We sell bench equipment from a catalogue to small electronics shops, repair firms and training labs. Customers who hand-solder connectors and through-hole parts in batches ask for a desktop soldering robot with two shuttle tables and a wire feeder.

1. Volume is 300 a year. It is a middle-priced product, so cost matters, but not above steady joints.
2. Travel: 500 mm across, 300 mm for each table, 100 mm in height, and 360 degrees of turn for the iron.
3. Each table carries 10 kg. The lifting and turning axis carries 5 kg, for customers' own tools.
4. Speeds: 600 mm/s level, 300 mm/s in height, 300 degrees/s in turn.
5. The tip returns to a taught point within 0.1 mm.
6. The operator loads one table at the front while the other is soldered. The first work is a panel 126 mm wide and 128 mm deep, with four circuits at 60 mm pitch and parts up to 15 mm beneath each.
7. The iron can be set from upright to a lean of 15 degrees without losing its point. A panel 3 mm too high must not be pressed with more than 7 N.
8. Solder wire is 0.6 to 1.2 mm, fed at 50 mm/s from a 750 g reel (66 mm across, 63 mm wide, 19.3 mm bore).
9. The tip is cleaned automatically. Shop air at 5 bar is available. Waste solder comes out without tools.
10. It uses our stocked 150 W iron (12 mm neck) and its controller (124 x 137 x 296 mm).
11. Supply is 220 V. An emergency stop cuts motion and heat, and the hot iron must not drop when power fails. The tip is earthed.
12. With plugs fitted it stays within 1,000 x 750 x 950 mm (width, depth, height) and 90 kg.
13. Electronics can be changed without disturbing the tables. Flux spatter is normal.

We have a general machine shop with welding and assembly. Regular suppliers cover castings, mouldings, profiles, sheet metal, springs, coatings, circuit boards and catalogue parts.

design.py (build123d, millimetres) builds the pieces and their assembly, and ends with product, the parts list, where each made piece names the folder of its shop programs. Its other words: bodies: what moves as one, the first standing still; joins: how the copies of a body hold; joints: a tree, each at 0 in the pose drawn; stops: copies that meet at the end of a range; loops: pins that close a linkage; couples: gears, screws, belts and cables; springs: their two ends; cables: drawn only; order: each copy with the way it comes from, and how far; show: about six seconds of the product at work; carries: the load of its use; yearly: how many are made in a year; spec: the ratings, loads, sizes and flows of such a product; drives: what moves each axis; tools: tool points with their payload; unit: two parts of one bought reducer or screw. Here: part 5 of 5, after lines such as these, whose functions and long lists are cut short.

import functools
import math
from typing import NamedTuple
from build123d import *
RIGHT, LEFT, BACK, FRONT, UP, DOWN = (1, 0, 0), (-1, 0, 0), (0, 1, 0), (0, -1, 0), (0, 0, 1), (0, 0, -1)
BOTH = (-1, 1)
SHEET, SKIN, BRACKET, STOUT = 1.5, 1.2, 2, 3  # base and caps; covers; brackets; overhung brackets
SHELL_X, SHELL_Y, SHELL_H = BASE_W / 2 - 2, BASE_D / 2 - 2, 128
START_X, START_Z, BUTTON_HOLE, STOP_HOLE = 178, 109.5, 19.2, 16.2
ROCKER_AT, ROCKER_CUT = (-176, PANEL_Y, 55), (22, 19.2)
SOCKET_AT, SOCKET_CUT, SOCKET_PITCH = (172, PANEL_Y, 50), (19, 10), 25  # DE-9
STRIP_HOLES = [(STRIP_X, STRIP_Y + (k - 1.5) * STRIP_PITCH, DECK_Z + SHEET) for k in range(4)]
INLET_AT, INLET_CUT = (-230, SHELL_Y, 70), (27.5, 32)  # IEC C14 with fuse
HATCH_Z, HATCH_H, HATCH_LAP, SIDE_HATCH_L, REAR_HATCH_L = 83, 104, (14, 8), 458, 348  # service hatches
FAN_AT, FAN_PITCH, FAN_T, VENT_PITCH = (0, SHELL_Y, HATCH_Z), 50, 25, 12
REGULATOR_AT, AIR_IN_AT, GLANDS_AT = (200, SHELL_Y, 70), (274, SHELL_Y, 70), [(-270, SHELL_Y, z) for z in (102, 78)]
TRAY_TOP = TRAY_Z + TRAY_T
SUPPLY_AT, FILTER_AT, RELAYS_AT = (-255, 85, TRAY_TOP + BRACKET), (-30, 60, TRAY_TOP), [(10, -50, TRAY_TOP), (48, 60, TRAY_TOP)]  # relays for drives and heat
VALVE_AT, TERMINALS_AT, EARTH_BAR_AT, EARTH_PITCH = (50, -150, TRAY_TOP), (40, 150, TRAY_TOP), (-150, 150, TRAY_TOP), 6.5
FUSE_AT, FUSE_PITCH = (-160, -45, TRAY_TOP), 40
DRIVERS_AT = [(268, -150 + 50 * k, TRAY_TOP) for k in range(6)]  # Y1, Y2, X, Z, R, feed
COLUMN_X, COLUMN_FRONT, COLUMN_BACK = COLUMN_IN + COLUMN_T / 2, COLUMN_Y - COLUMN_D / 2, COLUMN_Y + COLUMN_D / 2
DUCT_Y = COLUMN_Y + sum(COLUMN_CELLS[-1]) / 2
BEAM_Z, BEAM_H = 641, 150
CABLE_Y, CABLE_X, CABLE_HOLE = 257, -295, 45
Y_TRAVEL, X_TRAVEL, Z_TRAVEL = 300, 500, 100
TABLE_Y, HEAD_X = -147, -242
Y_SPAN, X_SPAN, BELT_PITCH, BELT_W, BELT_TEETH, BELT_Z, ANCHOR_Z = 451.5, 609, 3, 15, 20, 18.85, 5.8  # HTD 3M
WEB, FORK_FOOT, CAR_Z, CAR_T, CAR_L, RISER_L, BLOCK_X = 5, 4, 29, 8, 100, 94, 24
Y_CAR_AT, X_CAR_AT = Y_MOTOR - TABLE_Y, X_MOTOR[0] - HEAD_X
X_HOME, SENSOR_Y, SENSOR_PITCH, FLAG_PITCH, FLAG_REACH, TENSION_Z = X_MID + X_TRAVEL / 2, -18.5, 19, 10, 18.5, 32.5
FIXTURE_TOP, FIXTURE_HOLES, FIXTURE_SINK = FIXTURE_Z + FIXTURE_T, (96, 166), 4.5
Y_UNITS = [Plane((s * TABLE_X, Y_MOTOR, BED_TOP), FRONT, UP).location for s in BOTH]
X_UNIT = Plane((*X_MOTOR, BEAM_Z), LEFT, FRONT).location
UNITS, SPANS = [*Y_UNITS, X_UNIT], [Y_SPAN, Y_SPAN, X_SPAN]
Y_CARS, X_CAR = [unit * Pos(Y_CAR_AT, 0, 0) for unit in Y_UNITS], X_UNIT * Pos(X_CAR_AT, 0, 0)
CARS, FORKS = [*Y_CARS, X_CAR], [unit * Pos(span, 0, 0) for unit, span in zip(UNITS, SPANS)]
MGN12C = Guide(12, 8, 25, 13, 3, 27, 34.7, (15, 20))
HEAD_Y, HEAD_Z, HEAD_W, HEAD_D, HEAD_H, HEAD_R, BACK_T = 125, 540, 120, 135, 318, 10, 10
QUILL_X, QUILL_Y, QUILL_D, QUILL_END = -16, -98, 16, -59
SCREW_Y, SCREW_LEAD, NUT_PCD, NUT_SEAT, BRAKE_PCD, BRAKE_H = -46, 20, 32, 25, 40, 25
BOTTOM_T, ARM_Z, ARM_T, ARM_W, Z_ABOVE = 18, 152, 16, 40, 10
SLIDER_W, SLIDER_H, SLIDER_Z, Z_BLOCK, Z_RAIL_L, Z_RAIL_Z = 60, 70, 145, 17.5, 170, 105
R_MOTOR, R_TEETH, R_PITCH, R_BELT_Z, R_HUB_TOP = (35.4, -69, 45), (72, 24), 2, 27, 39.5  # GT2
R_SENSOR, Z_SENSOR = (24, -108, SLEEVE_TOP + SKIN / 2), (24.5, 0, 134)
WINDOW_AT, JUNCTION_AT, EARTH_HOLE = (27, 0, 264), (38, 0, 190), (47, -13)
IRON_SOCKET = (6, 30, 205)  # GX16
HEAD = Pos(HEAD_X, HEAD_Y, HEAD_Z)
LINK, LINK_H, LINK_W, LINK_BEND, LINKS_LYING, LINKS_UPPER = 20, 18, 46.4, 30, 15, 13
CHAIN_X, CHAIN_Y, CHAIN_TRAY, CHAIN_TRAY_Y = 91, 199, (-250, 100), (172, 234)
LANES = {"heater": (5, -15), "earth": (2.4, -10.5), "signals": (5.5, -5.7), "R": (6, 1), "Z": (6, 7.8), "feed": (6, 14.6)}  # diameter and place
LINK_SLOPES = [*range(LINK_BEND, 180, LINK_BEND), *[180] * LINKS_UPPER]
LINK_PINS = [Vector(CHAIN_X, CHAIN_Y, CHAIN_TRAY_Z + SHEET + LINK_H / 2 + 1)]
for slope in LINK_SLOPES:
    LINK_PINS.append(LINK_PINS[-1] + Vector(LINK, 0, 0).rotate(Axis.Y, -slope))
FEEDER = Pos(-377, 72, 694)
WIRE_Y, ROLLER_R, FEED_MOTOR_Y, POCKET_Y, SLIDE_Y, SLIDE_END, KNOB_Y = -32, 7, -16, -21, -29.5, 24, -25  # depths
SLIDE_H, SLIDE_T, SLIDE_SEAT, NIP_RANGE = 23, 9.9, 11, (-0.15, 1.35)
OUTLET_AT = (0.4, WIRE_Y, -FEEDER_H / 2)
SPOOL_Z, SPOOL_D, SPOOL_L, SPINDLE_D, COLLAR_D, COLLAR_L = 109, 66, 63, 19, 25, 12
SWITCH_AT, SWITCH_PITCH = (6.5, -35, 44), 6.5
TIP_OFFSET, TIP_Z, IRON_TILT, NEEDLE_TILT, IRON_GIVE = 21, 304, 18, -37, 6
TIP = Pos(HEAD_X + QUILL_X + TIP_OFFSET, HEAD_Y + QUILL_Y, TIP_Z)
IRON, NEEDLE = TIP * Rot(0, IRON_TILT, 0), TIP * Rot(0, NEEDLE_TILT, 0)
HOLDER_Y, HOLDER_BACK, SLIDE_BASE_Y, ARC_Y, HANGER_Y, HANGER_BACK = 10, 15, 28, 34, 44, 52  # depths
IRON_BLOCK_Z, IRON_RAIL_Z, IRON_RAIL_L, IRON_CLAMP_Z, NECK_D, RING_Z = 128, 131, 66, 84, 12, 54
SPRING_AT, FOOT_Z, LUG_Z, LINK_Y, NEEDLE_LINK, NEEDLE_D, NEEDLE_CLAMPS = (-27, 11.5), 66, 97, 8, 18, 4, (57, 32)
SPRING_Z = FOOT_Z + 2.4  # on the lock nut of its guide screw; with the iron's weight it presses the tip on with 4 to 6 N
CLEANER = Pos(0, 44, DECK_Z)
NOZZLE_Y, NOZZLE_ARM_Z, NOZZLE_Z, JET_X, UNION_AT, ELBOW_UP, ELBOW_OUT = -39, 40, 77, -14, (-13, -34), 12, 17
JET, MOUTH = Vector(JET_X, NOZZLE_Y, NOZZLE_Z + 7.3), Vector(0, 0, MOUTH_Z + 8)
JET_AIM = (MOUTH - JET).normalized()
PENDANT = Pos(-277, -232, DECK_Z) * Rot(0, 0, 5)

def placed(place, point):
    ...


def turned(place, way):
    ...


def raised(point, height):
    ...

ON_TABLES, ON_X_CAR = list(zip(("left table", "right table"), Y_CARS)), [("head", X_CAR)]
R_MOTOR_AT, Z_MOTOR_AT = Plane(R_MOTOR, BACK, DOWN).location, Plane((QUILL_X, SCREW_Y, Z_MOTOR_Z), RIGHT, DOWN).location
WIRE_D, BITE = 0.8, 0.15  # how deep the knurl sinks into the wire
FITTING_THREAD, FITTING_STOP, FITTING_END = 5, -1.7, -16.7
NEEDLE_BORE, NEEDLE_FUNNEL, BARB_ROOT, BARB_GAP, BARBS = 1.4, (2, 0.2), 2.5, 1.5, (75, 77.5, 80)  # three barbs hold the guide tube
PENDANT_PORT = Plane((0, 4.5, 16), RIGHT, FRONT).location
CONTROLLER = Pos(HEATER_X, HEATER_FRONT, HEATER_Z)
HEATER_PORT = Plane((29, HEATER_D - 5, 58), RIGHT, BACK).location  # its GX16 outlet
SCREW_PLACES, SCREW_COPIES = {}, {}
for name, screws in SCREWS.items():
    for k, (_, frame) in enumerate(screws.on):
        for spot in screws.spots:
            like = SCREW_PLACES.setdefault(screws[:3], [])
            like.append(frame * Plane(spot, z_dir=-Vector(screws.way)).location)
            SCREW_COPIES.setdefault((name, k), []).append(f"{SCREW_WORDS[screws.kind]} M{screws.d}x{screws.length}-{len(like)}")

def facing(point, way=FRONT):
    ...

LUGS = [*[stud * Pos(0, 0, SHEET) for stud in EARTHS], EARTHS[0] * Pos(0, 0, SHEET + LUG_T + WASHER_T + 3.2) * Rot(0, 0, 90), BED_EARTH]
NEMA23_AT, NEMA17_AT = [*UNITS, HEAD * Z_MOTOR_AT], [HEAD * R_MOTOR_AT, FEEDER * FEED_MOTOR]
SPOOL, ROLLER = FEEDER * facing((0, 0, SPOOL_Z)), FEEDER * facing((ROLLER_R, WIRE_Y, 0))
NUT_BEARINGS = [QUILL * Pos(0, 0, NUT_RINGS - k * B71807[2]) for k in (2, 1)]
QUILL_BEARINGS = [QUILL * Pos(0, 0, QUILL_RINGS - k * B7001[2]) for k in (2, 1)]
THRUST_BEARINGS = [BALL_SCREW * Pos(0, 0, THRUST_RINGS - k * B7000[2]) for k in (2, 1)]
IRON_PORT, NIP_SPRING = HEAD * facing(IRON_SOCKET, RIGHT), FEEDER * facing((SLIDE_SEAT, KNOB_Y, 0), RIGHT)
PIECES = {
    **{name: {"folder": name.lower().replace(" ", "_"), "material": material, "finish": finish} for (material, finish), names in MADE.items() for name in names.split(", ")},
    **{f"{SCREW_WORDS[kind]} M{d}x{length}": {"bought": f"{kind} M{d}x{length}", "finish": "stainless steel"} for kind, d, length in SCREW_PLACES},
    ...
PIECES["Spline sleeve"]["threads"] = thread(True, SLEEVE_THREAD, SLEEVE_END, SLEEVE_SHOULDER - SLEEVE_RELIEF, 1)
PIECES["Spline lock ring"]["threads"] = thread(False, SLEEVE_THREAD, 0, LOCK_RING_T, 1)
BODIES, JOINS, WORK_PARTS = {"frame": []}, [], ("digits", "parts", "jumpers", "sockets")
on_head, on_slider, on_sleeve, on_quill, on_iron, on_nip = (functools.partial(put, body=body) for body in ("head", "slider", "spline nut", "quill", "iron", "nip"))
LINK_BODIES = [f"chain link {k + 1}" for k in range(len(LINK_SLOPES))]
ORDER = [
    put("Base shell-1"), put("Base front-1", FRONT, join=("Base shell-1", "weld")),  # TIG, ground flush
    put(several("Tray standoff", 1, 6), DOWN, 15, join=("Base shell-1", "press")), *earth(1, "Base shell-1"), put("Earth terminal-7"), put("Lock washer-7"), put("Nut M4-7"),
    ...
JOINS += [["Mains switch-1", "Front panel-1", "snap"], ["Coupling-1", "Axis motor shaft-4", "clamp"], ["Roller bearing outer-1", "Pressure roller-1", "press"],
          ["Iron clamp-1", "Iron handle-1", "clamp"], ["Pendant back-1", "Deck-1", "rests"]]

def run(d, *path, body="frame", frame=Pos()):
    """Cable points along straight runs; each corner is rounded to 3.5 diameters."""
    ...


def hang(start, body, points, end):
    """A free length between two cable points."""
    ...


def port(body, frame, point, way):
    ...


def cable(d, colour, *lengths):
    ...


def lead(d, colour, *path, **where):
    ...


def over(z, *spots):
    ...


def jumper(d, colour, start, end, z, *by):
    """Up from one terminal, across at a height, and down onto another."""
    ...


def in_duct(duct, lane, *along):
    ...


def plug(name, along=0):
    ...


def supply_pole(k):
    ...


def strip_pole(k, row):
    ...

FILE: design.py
def up_column(lane, z, start, row=0, y=None):
    """Along the base at a height, round the end of the cross bar, up the left column in one of two rows, and into the beam."""
    (x, top), y = DUCT_ROWS[row], y or TRUNK_Y
    return [(start, y, z), (DUCT_X, y, z), (x, DUCT_Y + lane, z), (x, DUCT_Y + lane, top)]


def through_chain(name, before, after, start=None, y=None):
    """before: the way to the back of the base; after: the way on from behind the head, in the head's frame."""
    d, lane = LANES[name]
    side, low, after = Vector(0, lane, 0), LINK_PINS[0].Z, [(after[0][0], CHAIN_Y - HEAD_Y + lane, CHAIN_LEVEL), *after]
    fixed = run(d, *before, *up_column(lane, TRUNK_Z - lane, start or before[-1][0], y=y), (CABLE_X, CABLE_Y + lane, DUCT_ROWS[0][1]), (CABLE_X, CABLE_Y + lane, low + 10),
                (CABLE_X + 22, CHAIN_Y + lane, low), LINK_PINS[0] + side - Vector(LINK / 2, 0, 0))
    links = [[body, list((a + b) / 2 + side), list((b - a) / LINK)] for body, a, b in zip(LINK_BODIES, LINK_PINS, LINK_PINS[1:])]
    return [*fixed, *links, *run(d, LINK_PINS[-1] + side - HEAD.position - Vector(LINK / 2, 0, 0), *after, **IN_HEAD)]


def into_head(name, y):
    return WINDOW_AT[0] - LANES[name][1], y, CHAIN_LEVEL


def from_driver(k):
    x, y, _ = DRIVERS_AT[k]
    return [(x - 44, y + 4, DRIVER_Z), (x - 96 + 6 * k, y + 4, DRIVER_Z)]


def from_controller(gland, start, back):
    """From the temperature controller's back, down behind the column and in through a gland."""
    (x, _, z), (gx, _, gz) = start, GLANDS_AT[gland]
    return [start, (x, back, z), (DUCT_X, back, z), *over(gz, (DUCT_X, back), (gx, back), (gx, 240))]


def earth_way(k):
    return Vector(EARTH_BAR_AT) + Vector(EARTH_PITCH * (k - 4.5), 0, 12)


def lug_tail(n):
    return [placed(LUGS[n - 1], (x, 0, 2.1)) for x in (13.5, 24)]


def earth_lead(n, way, z, *by):
    """From a ring terminal, across at a height, and down onto the earth bar."""
    return lead(2.4, EARTH, *lug_tail(n), *over(z, *by, earth_way(way)), earth_way(way))


def to_sensor(unit, home, under_web):
    return [placed(unit, p) for p in ((home - 25, SENSOR_Y, -under_web), (home - 25, SENSOR_Y, WEB + 7.6), (home - 3.5, SENSOR_Y, WEB + 7.6))]


TRUNK_Y, TRUNK_Z, DUCT_X, DRIVER_Z, CHAIN_LEVEL, IN_HEAD = 158, 93, -352, TRAY_TOP + 65, LINK_PINS[-1].Z - HEAD_Z, {"body": "head", "frame": HEAD}
DUCT_ROWS = [(-COLUMN_X + 4 * s, BEAM_Z + 4 - 4 * s) for s in BOTH]
EARTH, POLES, PAIR = "#9cc020", (("brown", -1), ("blue", 1)), (("red", -1), ("black", 1))
FILTER_TOP, RELAY_TOP, HEAT_RELAY_TOP, VALVE_Z = raised(FILTER_AT, 37), *[raised(at, 38) for at in RELAYS_AT], TRAY_TOP + 9
FUSE_TOP, CORD_END = raised(FUSE_AT, 14), Vector(-200, 118, GLANDS_AT[1][2])  # the controller's three-core cord is stripped at its end
IRON_TOP, WIRE_OUT = port("iron", IRON, (0, 0, 174), DOWN), run(4, *[raised(OUTLET_AT, z) for z in (FITTING_STOP, FITTING_END - 3)], body="head", frame=FEEDER)

PENDANT_OUT, SWITCH_SPLICE = port("frame", PENDANT * PENDANT_PORT, (0, 0, 52), UP), (-23, -30, 57)
HEATER_LEAD = through_chain("heater", from_controller(0, placed(CONTROLLER * HEATER_PORT, (0, 0, 40)), 345), [(IRON_SOCKET[0] - x, *IRON_SOCKET[1:]) for x in (38, 12)], y=200)
IRON_LEAD = port("head", IRON_PORT, (0, 0, 40), UP)
TIP_LEAD = run(3, (44, -14, 212), (44, -25, 212), (55, -22, 185), (55, -13, 75), (*EARTH_HOLE, 48), (*EARTH_HOLE, 0), **IN_HEAD)

# Rails: 220 V, 3.5 A at most: inlet with its 5 A slow fuse, two-pole rocker, filter, then the 24 V supply and, by both poles of the heat relay, the temperature controller.
#   Earth: inlet, the shell's stud, earth bar; from there a wire each to supply, front panel, deck, bed, the three hatches, the controller's cord and the tip.
#   24 V, 14.6 A: supply, 2 A control fuse, control board (1 A). Drive rail, 24 V, 9 A: supply, drive relay, the fuse strip's 20 A feed, a 4 A fuse for each of the six drivers.
#   5 V, 0.5 A: the board's regulator, for its processor, the drivers' inputs and the pendant. 36 V, 150 W: temperature controller, the socket behind the head, the iron's own lead.
# Motors: Y1, Y2, X and Z (2.8 A), R and feed (1.7 A), each on its own 4.2 A driver by a four-core 0.5 mm2 chain cable, 6 across and rated for R30;
#   step, direction and disable from the board's driver plug.
# Sensors: Y1, Y2 and X home on their own plugs; Z home, R home and the wire switch by the head cable and the head's terminal strip, as the Z brake (0.3 A).
#   Sensors and buttons switch 24 V, into filtered optocouplers. Valve and fan have a plug each, of unlike series, and the relays share one. No other plug has the pitch of the stop's or the supply's.
# Stop: its first contact feeds the relays' coils, the valve and the brake, through a hold contact on the drive relay: it cuts drives, heat and air and sets the brake,
#   until the reset button beside it is pressed. Its second contact disables the drivers. The board precharges the drive rail, and won't start again if a stop left that rail live.
CABLES = [
    *[lead(2.4, colour, (INLET_AT[0] + 7 * s, 256, 67), (INLET_AT[0] + 7 * s, 203 + 2 * s, 67), *in_duct(0, 0.5 + s / 2, 203 + 2 * s, -222 - 2 * s),
           (ROCKER_AT[0] - 5.5 * s, -222 - 2 * s, 51.5), (ROCKER_AT[0] - 5.5 * s, -250, 51.5)) for colour, s in POLES],
    *[lead(2.4, colour, (ROCKER_AT[0] - 5.5 * s, -250, 58.5), (ROCKER_AT[0] - 5.5 * s, -232 - 2 * s, 58.5), *in_duct(0, 2.5 + s / 2, -232 - 2 * s, 60 - 10 * s),
           *over(84, *in_duct(0, 2.5 + s / 2, 60 - 10 * s), FILTER_TOP + (-18, -10 * s)), FILTER_TOP + (-18, -10 * s)) for colour, s in POLES],
    *[jumper(2.4, colour, FILTER_TOP + (13, -10 * s), supply_pole(7.5 + s / 2), 88 + 1.5 * s, (FILTER_TOP.X + 13, 12 - 3 * s), (supply_pole(7.5 + s / 2).X, 12 - 3 * s)) for colour, s in POLES],
    *[jumper(2.4, colour, FILTER_TOP + (19, -10 * s), HEAT_RELAY_TOP + (-16, -10 * s), 86) for colour, s in POLES],
    lead(6, "black", *from_controller(1, (-400, COLUMN_BACK + SKIN, 290), 333), (GLANDS_AT[1][0], CORD_END.Y, CORD_END.Z), CORD_END),
    *[lead(2.4, colour, CORD_END, *over(98, (-150, CORD_END.Y - 2 * s), (-20, CORD_END.Y - 2 * s), HEAT_RELAY_TOP + (0, -10 * s)), HEAT_RELAY_TOP + (0, -10 * s)) for colour, s in POLES],
    lead(2.4, EARTH, CORD_END, *over(90, (earth_way(2).X, CORD_END.Y), earth_way(2)), earth_way(2)),
    lead(2.4, EARTH, (INLET_AT[0], 256, 63), *over(63, (INLET_AT[0], lug_tail(1)[0].Y)), *lug_tail(1)[::-1]),
    jumper(2.4, EARTH, supply_pole(6), earth_way(1), 76),
    earth_lead(7, 3, 72.5, lug_tail(7)[1]), earth_lead(2, 8, lug_tail(2)[1].Z), earth_lead(3, 7, 110, lug_tail(3)[1]), earth_lead(8, 4, 108, lug_tail(8)[1]),
    earth_lead(4, 0, 76, (-322, -70), (-322, 150)), earth_lead(5, 9, 76, (335, 84), (335, 128), (-90, 128)), earth_lead(6, 6, 76, (-84, 190)),
    jumper(3, "red", supply_pole(0), RELAY_TOP + (5, 10), 98, (supply_pole(0).X, RELAY_TOP.Y + 10)),
    jumper(3, "red", RELAY_TOP + (15, 10), strip_pole(2, -1), 90),
    jumper(3, "black", supply_pole(3), strip_pole(1, -1), 94, (supply_pole(3).X, 107), (strip_pole(1, -1).X, 107)),
    jumper(4, "grey", plug("relay", 3), RELAY_TOP + (10, -10), 104),  # hold contact, and the drive rail's sense and precharge wire
    jumper(2.4, "red", supply_pole(1), FUSE_TOP + (11, 0), 84), jumper(1.8, "red", FUSE_TOP + (-11, 0), plug("power", -1), 70), jumper(1.8, "black", supply_pole(4), plug("power", 1), 75),
    *[lead(4, "grey", strip_pole(10 - k, -1), *over(88, strip_pole(10 - k, -1), (140 + 5 * k, 130 + 5 * k)), *over(46 + 4.5 * k, (140 + 5 * k, 130 + 5 * k), (x - 62, 130 + 5 * k), (x - 62, y - 4)),
           (x - 62, y - 4, DRIVER_Z), (x - 44, y - 4, DRIVER_Z)) for k, (x, y, _) in enumerate(DRIVERS_AT)],
    *[lead(3, "grey", plug("drivers", 4 * k - 10), *over(88, plug("drivers", 4 * k - 10), *in_duct(1, k, -185 + 4 * k)), *in_duct(1, k, -185 + 4 * k, y + 24),
           *over(DRIVER_Z + 8, *in_duct(1, k, y + 24), (x - 44, y + 24)), *over(DRIVER_Z, (x + 29, y + 24), (x + 29, y + 8))) for k, (x, y, _) in enumerate(DRIVERS_AT)],
    *[jumper(1.8, colour, plug("relay", s - 4), RELAY_TOP + (-15, -10 - 3 * s), 92, (plug("relay", s - 4).X, RELAY_TOP.Y - 10 - 3 * s)) for colour, s in PAIR],
    *[jumper(1.8, colour, RELAY_TOP + (-15, -10 - 3 * s), HEAT_RELAY_TOP + (18, -10 * s), 84 + s, (HEAT_RELAY_TOP.X + 18, RELAY_TOP.Y - 10 - 3 * s)) for colour, s in PAIR],
    *[lead(1.8, colour, plug("valve", s), *over(76, plug("valve", s), (plug("valve", s).X, -72 - s), (-45 - s, -72 - s)), *over(VALVE_Z, (-45 - s, -142 - s), (VALVE_AT[0] - 62, -142 - s))) for colour, s in PAIR],
    *[lead(1.8, colour, plug("fan", s), *over(73 - s, plug("fan", s), (-66, plug("fan").Y), (-66, 200)), *over(HATCH_Z - 16 - s, (-29, 225), (-29, FAN_AT[1] - FAN_T))) for colour, s in PAIR],
    *[lead(2.5, "black", plug(name), raised(plug(name), 46 + 4 * k), *to_sensor(Y_UNITS[k], Y_CAR_AT, 32 - 4 * k)) for k, name in enumerate(("Y1 home", "Y2 home"))],
    *[lead(3, "grey", plug("buttons", s * 1.5 - 5), *over(START_Z, plug("buttons", s * 1.5 - 5), (s * START_X, -228), (s * START_X, 32 - SHELL_Y))) for s in BOTH],
    *[jumper(2.5, "grey", plug("buttons", 2.5 * k + 1), raised(at, -32), 108, (-100, -196 + 3 * k), (322 - 3 * k, -196 + 3 * k)) for k, at in enumerate(STRIP_HOLES[:3])],
    jumper(4, "yellow", plug("stop"), raised(STRIP_HOLES[3], -32), 111, (-100, STRIP_HOLES[3][1])),
    lead(4, "grey", plug("pendant"), *over(82, plug("pendant"), (-100, -225)), (SOCKET_AT[0], -225, SOCKET_AT[2]), Vector(SOCKET_AT) + (0, 12, 0)),
    *[lead(6, "black", *from_driver(k), (from_driver(k)[-1][0], 173 + 14 * k, 80.5), (unit.position.X, 173 + 14 * k, 80.5), placed(unit, (34, 0, -48))) for k, unit in enumerate(Y_UNITS)],
    lead(6, "black", *from_driver(2), *up_column(8, 109, from_driver(2)[-1][0], 1), (215, DUCT_Y + 8, BEAM_Z), placed(X_UNIT, (56, 0, -48)), placed(X_UNIT, (34, 0, -48))),
    lead(2.5, "black", plug("X home"), *over(80, plug("X home"), (-290, -100)), *up_column(16, 73, -290, 1), (-270, DUCT_Y + 16, BEAM_Z), *to_sensor(X_UNIT, X_HOME, 70)),
    cable(6, "black", through_chain("Z", from_driver(3), [into_head("Z", -14), (44, -46, 264), (44, -46, 306), placed(Z_MOTOR_AT, (34, 0, -48))])),
    cable(6, "black", through_chain("R", from_driver(4), [into_head("R", -56), (40, -56, 160), (R_MOTOR[0], -22, 125), (R_MOTOR[0], -22, 81), placed(R_MOTOR_AT, (26, 0, -36))])),
    cable(6, "black", through_chain("feed", from_driver(5), [(-45, 42, 207), (-100, 42, 207), (-142, -33, 207), NEMA17_AT[1].position - HEAD.position + (0, 36, 26)])),
    cable(5.5, "grey", through_chain("signals", [plug("head"), *over(99, plug("head"), (-300, -120))], [into_head("signals", -40), (32, -40, 195), (32, -14, 195)])),
    cable(2.4, EARTH, through_chain("earth", [earth_way(5), *over(103.5, earth_way(5))], [into_head("earth", -28), (32, -28, 212), (32, -14, 212)], -180)),
    lead(3, "grey", (32, -14, 163), (32, -32, 163), (20, -32, 120), (20, -32, 36), (2.3, -32, 36), **IN_HEAD),  # brake
    lead(2.5, "black", (44, -14, 163), (44, -24, 163), (46, -24, Z_SENSOR[2]), (46, -5, Z_SENSOR[2]), (Z_SENSOR[0] + 6.7, -5, Z_SENSOR[2]), **IN_HEAD),
    lead(2.5, "black", (44, -14, 178), (44, R_SENSOR[1], 178), (20, R_SENSOR[1], 90), (20, R_SENSOR[1], R_SENSOR[2] + 6.7), **IN_HEAD),
    lead(2.5, "black", (44, -14, 200), (44, -33, 200), (40, -33, 268), (40, 25, 268), (-15, 25, 268), (-15, 25, 207), (-95, 25, 207), (-123, -25, 217), (-123, -62, 217),
         FEEDER.position - HEAD.position + SWITCH_SPLICE, **IN_HEAD),  # wire switch
    *[lead(1, colour, SWITCH_SPLICE, (-29, -30 + s, 62 - s), (-18, -28 + s, 66 - s), (13 + 0.6 * s, -14, 68 - s), (13 + 0.6 * s, -14, SWITCH_AT[2] + 5 * s),
           Vector(SWITCH_AT) + (4.9, 3.2, 5 * s), body="head", frame=FEEDER) for colour, s in PAIR],
    cable(5, "black", HEATER_LEAD),
    cable(5, "black", [IRON_LEAD], hang(IRON_LEAD, "head", [(-155, 128, 726), (-88, 80, 700), (-18, 80, 654), (1, 80, 606), (-22, 50, 557), (-89, 50, 532), (-148, 50, 516), (-174, 35, 489)],
                                        IRON_TOP)),
    cable(3, "black", TIP_LEAD, hang(TIP_LEAD[-1], "head", [(-201, 150, 512), (-212, 208, 488), (-216, 226, 452), (-210, 196, 426), (-201, 145, 442), (-193, 98, 478), (-183, 55, 500)],
                                     IRON_TOP)),  # earths the tip; its loop under the beam follows all of Z and R
    cable(6, "#f06a22", [PENDANT_OUT], hang(PENDANT_OUT, "frame", [(-268, -325, 148), (-266, -352, 80), (-250, -405, 10), (-150, -470, 3), (60, -470, 3), (165, -395, 14)],
                                            port("frame", facing(SOCKET_AT), (0, 0, 52), DOWN))),
    # Solder wire, its PTFE guide tube, and the air line to the tip cleaner
    {"d": WIRE_D, "finish": "tin", "through": run(3, (22, WIRE_Y, SPOOL_Z - 19.7), *[(WIRE_D / 2 - BITE / 2, WIRE_Y, z) for z in (63, -7)], body="head", frame=FEEDER)},
    cable(4, "#d8d2cc", WIRE_OUT, hang(WIRE_OUT[-1], "head", [(-374, 25, 608), (-354, -85, 552), (-341, -160, 508), (-329, -160, 463), (-311, -80, 424), (-304, 12, 391)],
                                         port("iron", NEEDLE, (0, 0, 89), DOWN)), [port("iron", NEEDLE, (0, 0, BARBS[0]), DOWN)]),  # it bows forward, to follow all of Z and R
    lead(6, "#3a78d0", *[Vector(AIR_IN_AT) + (0, y, 0) for y in (-20, -70)], *[Vector(REGULATOR_AT) + (28, y, 0) for y in (-70, -40)]),
    lead(6, "#3a78d0", *[Vector(REGULATOR_AT) + (-28, y, 0) for y in (-40, -88)], *over(VALVE_Z, (90, 200), (90, -20), (VALVE_AT[0], -90), (VALVE_AT[0], VALVE_AT[1] + 29))),
    lead(4, "#3a78d0", *over(VALVE_Z, (VALVE_AT[0], VALVE_AT[1] - 29), (VALVE_AT[0], -208)), *over(116, (VALVE_AT[0], -208), placed(CLEANER, UNION_AT)), placed(CLEANER, (*UNION_AT, SHEET - 14))),
    lead(4, "#b8bcc0", (UNION_AT[0], UNION_AT[1] - ELBOW_OUT, SHEET + ELBOW_UP), (UNION_AT[0], -80, SHEET + ELBOW_UP), (JET_X, -72, NOZZLE_Z - ELBOW_UP),
         (JET_X, NOZZLE_Y - ELBOW_OUT, NOZZLE_Z - ELBOW_UP), frame=CLEANER),
]


# Motion

def joint(name, kind, on, moves, place, axis, **more):
    return {"name": name, "type": kind, "on": on, "moves": moves, "at": list(place.position), "axis": list(axis), **more}


def belt_couples(k, axis, belt):
    """60 mm of travel a turn; both ends of the belt are clamped to the carriage, and the idler's fork draws it to 40 N."""
    return [{"follows": f"{axis} rotor", "drive": axis, "ratio": 360 / (BELT_TEETH * BELT_PITCH), "between": [f"Drive pulley-{k}", f"Belt plate-{k}"], "belt": belt},
            {"follows": f"{axis} idler", "drive": f"{axis} rotor", "between": [f"Idler pulley-{k}", f"Drive pulley-{k}"], "belt": belt}]


def chain_bend(k, x):
    """The angle at the chain's k-th hinge with the head at x: the loop rolls on by one link for two pitches of travel, and the upper run takes up its rise."""
    rolled, in_loop = x / (2 * LINK), 180 // LINK_BEND
    rise = sum(math.sin(math.radians(LINK_BEND * (n + 1 - rolled % 1))) - math.sin(math.radians(LINK_BEND * n)) for n in range(in_loop))
    droop = math.degrees(rise / (len(LINK_SLOPES) - k)) if k == rolled // 1 + in_loop else 0
    return round(LINK_BEND * max(0, min(1, k + 1 - rolled, rolled + in_loop - k)) + droop, 2)


def traverse(start, end):
    stops = [x for x in range(0, X_TRAVEL, LINK) if min(start, end) < x < max(start, end)][::1 if end > start else -1]
    return [{"move": {"x": x, **{body: chain_bend(k, x) - chain_bend(k, 0) for k, body in enumerate(LINK_BODIES) if chain_bend(k, x) != chain_bend(k, last)}},
             "seconds": abs(x - last) / 400, "steady": True} for last, x in zip([start, *stops], [*stops, end])]


def solder(count):
    """The tip lands, presses on against its spring, takes 11 mm of wire and lifts."""
    return [{"move": {"z": -78}, "seconds": 0.4}, {"move": {"z": -80.1, "iron give": 2}, "seconds": 0.1},
            {"move": {"feed": -90 * count, "pressure roller": 99 * count, "spool": -21 * count}, "seconds": 0.3}, {"move": {"z": -10, "iron give": 0}, "seconds": 0.4}]


AXES = ("y1", "y2", "x")
X_START = -X_TRAVEL / 2 - HEAD_X
product = {
    "name": "Desktop soldering robot with two shuttle tables",
    "yearly": 300,
    "pieces": PIECES,
    "bodies": BODIES,
    "joins": JOINS,
    "joints": [
        *[joint(axis, "slide", "frame", body, car * Pos(0, 0, CAR_Z), BACK, range=[0, Y_TRAVEL]) for axis, (body, car) in zip(AXES, ON_TABLES)],
        joint("x", "slide", "frame", "head", X_CAR * Pos(0, 0, CAR_Z), RIGHT, range=[X_START, X_START + X_TRAVEL]),
        joint("z", "slide", "head", "slider", HEAD * Pos(QUILL_X, -MGN12C.height, SLIDER_Z), UP, range=[Z_ABOVE - Z_TRAVEL, Z_ABOVE]),
        joint("r", "hinge", "slider", "quill", QUILL_BEARINGS[1], UP, range=[-180, 180]),
        joint("iron give", "slide", "quill", "iron", IRON * Pos(0, HOLDER_BACK, IRON_BLOCK_Z), turned(IRON, UP), range=[0, IRON_GIVE]),
        joint("feed", "hinge", "head", "feed rotor", NEMA17_AT[1], FRONT),
        joint("nip", "slide", "head", "nip", NIP_SPRING, RIGHT, range=list(NIP_RANGE)),
        joint("pressure roller", "hinge", "nip", "pressure roller", ROLLER, FRONT),
        joint("spool", "hinge", "head", "spool", SPOOL * Pos(0, 0, SPOOL_L / 2), FRONT),
        *[joint(f"{axis} rotor", "hinge", "frame", f"{axis} rotor", unit, turned(unit, UP)) for axis, unit in zip(AXES, UNITS)],
        *[joint(f"{axis} idler", "hinge", "frame", f"{axis} idler", fork * Pos(0, 0, BELT_Z), turned(fork, UP)) for axis, fork in zip(AXES, FORKS)],
        joint("z rotor", "hinge", "head", "z rotor", THRUST_BEARINGS[1], UP),
        joint("spline nut", "hinge", "head", "spline nut", NUT_BEARINGS[1], UP),
        joint("r rotor", "hinge", "head", "r rotor", NEMA17_AT[0], UP),
        # Past the end of its tray the chain lies down on the beam
        *[joint(body, "hinge", on, body, Pos(pin), FRONT, range=[-2 - chain_bend(k, 0), LINK_BEND + 2 - chain_bend(k, 0)], limp=True)
          for k, (on, body, pin) in enumerate(zip(["frame", *LINK_BODIES], LINK_BODIES, LINK_PINS))],
    ],
    "loops": [{"between": [LINK_BODIES[-1], "head"], "at": list(LINK_PINS[-1]), "axis": FRONT}],
    "stops": [{"joint": "iron give", "at": 0, "between": [SCREW_COPIES["spring", 0][0], "Slide base-1"]}, {"joint": "iron give", "at": IRON_GIVE, "between": ["Iron holder-1", "Slide base-1"]},
              *[{"joint": "nip", "at": end, "between": ["Roller slide-1", "Shoulder screw-1"]} for end in NIP_RANGE]],
    "springs": [{"copy": "Iron spring-1", "from": ["quill", list(placed(IRON, (*SPRING_AT, LUG_Z)))], "to": ["iron", list(placed(IRON, (*SPRING_AT, SPRING_Z)))]},
                {"copy": "Nip spring-1", "from": ["head", list(placed(FEEDER, (SLIDE_END, KNOB_Y, 0)))], "to": ["nip", list(NIP_SPRING.position)]}],
    "couples": [
        *belt_couples(1, "y1", "Y belt-1"), *belt_couples(2, "y2", "Y belt-2"), *belt_couples(3, "x", "X belt-1"),
        {"follows": "z rotor", "drive": "z", "ratio": -360 / SCREW_LEAD, "between": ["Ball screw-1", "Ball nut-1"], "unit": True},
        {"follows": "spline nut", "drive": "r", "ratio": 1, "between": ["Spline nut-1", "Spline shaft-1"]},
        {"follows": "r rotor", "drive": "spline nut", "between": ["R pinion-1", "R pulley-1"], "belt": "R belt-1"},
    ],
    "drives": [
        *[{"joint": axis, "by": [f"Axis motor-{k + 1}", f"Axis motor shaft-{k + 1}"], "rated": 50, "peak": 125, "speed": 600} for k, axis in enumerate(AXES)],
        {"joint": "z", "by": ["Axis motor-4", "Axis motor shaft-4"], "rated": 120, "peak": 335, "speed": 300, "brake": True},  # 0.42 N m at 900 rpm
        {"joint": "r", "by": ["Small motor-1", "Small motor shaft-1"], "rated": 0.6, "peak": 1.2, "speed": 300},
        {"joint": "feed", "by": ["Small motor-2", "Small motor shaft-2"], "rated": 0.2, "peak": 0.42, "speed": 410},
    ],
    "tools": [{"on": "Spline shaft-1", "at": list(TIP.position), "payload_kg": 5},
              *[{"on": f"Fixture-{k + 1}", "at": list(placed(car, (0, 0, FIXTURE_TOP))), "payload_kg": 10} for k, car in enumerate(Y_CARS)]],
    "carries": [{"on": [f"Fixture-{n}"], "newtons": 100} for n in (1, 2)],
    "cables": CABLES,
    "order": ORDER,
    "show": [{"move": {"y1": 200}, "seconds": 0.7}, *traverse(0, 107.5), *solder(1), {"move": {"r": 90, "y1": 145}, "seconds": 0.6}, *solder(2),
             {"move": {"r": 0, "y1": 0, "y2": 200}, "seconds": 0.8}, *traverse(107.5, 231), {"move": {"z": -72}, "seconds": 0.4}, {"move": {"z": -10}, "seconds": 0.4},
             *traverse(231, 365.5), *solder(3)],
    "spec": {"grams": 70000, "volts": 220, "watts": 350, "hot": {"Solder tip-1": 380},
             "flows": [{"of": "air", "bar": 5, "bore": 1, "in": list(placed(CLEANER, (JET_X, NOZZLE_Y - ELBOW_OUT + 2, NOZZLE_Z - ELBOW_UP))),
                        "out": list(placed(CLEANER, JET + JET_AIM * 5.5))}]},
}
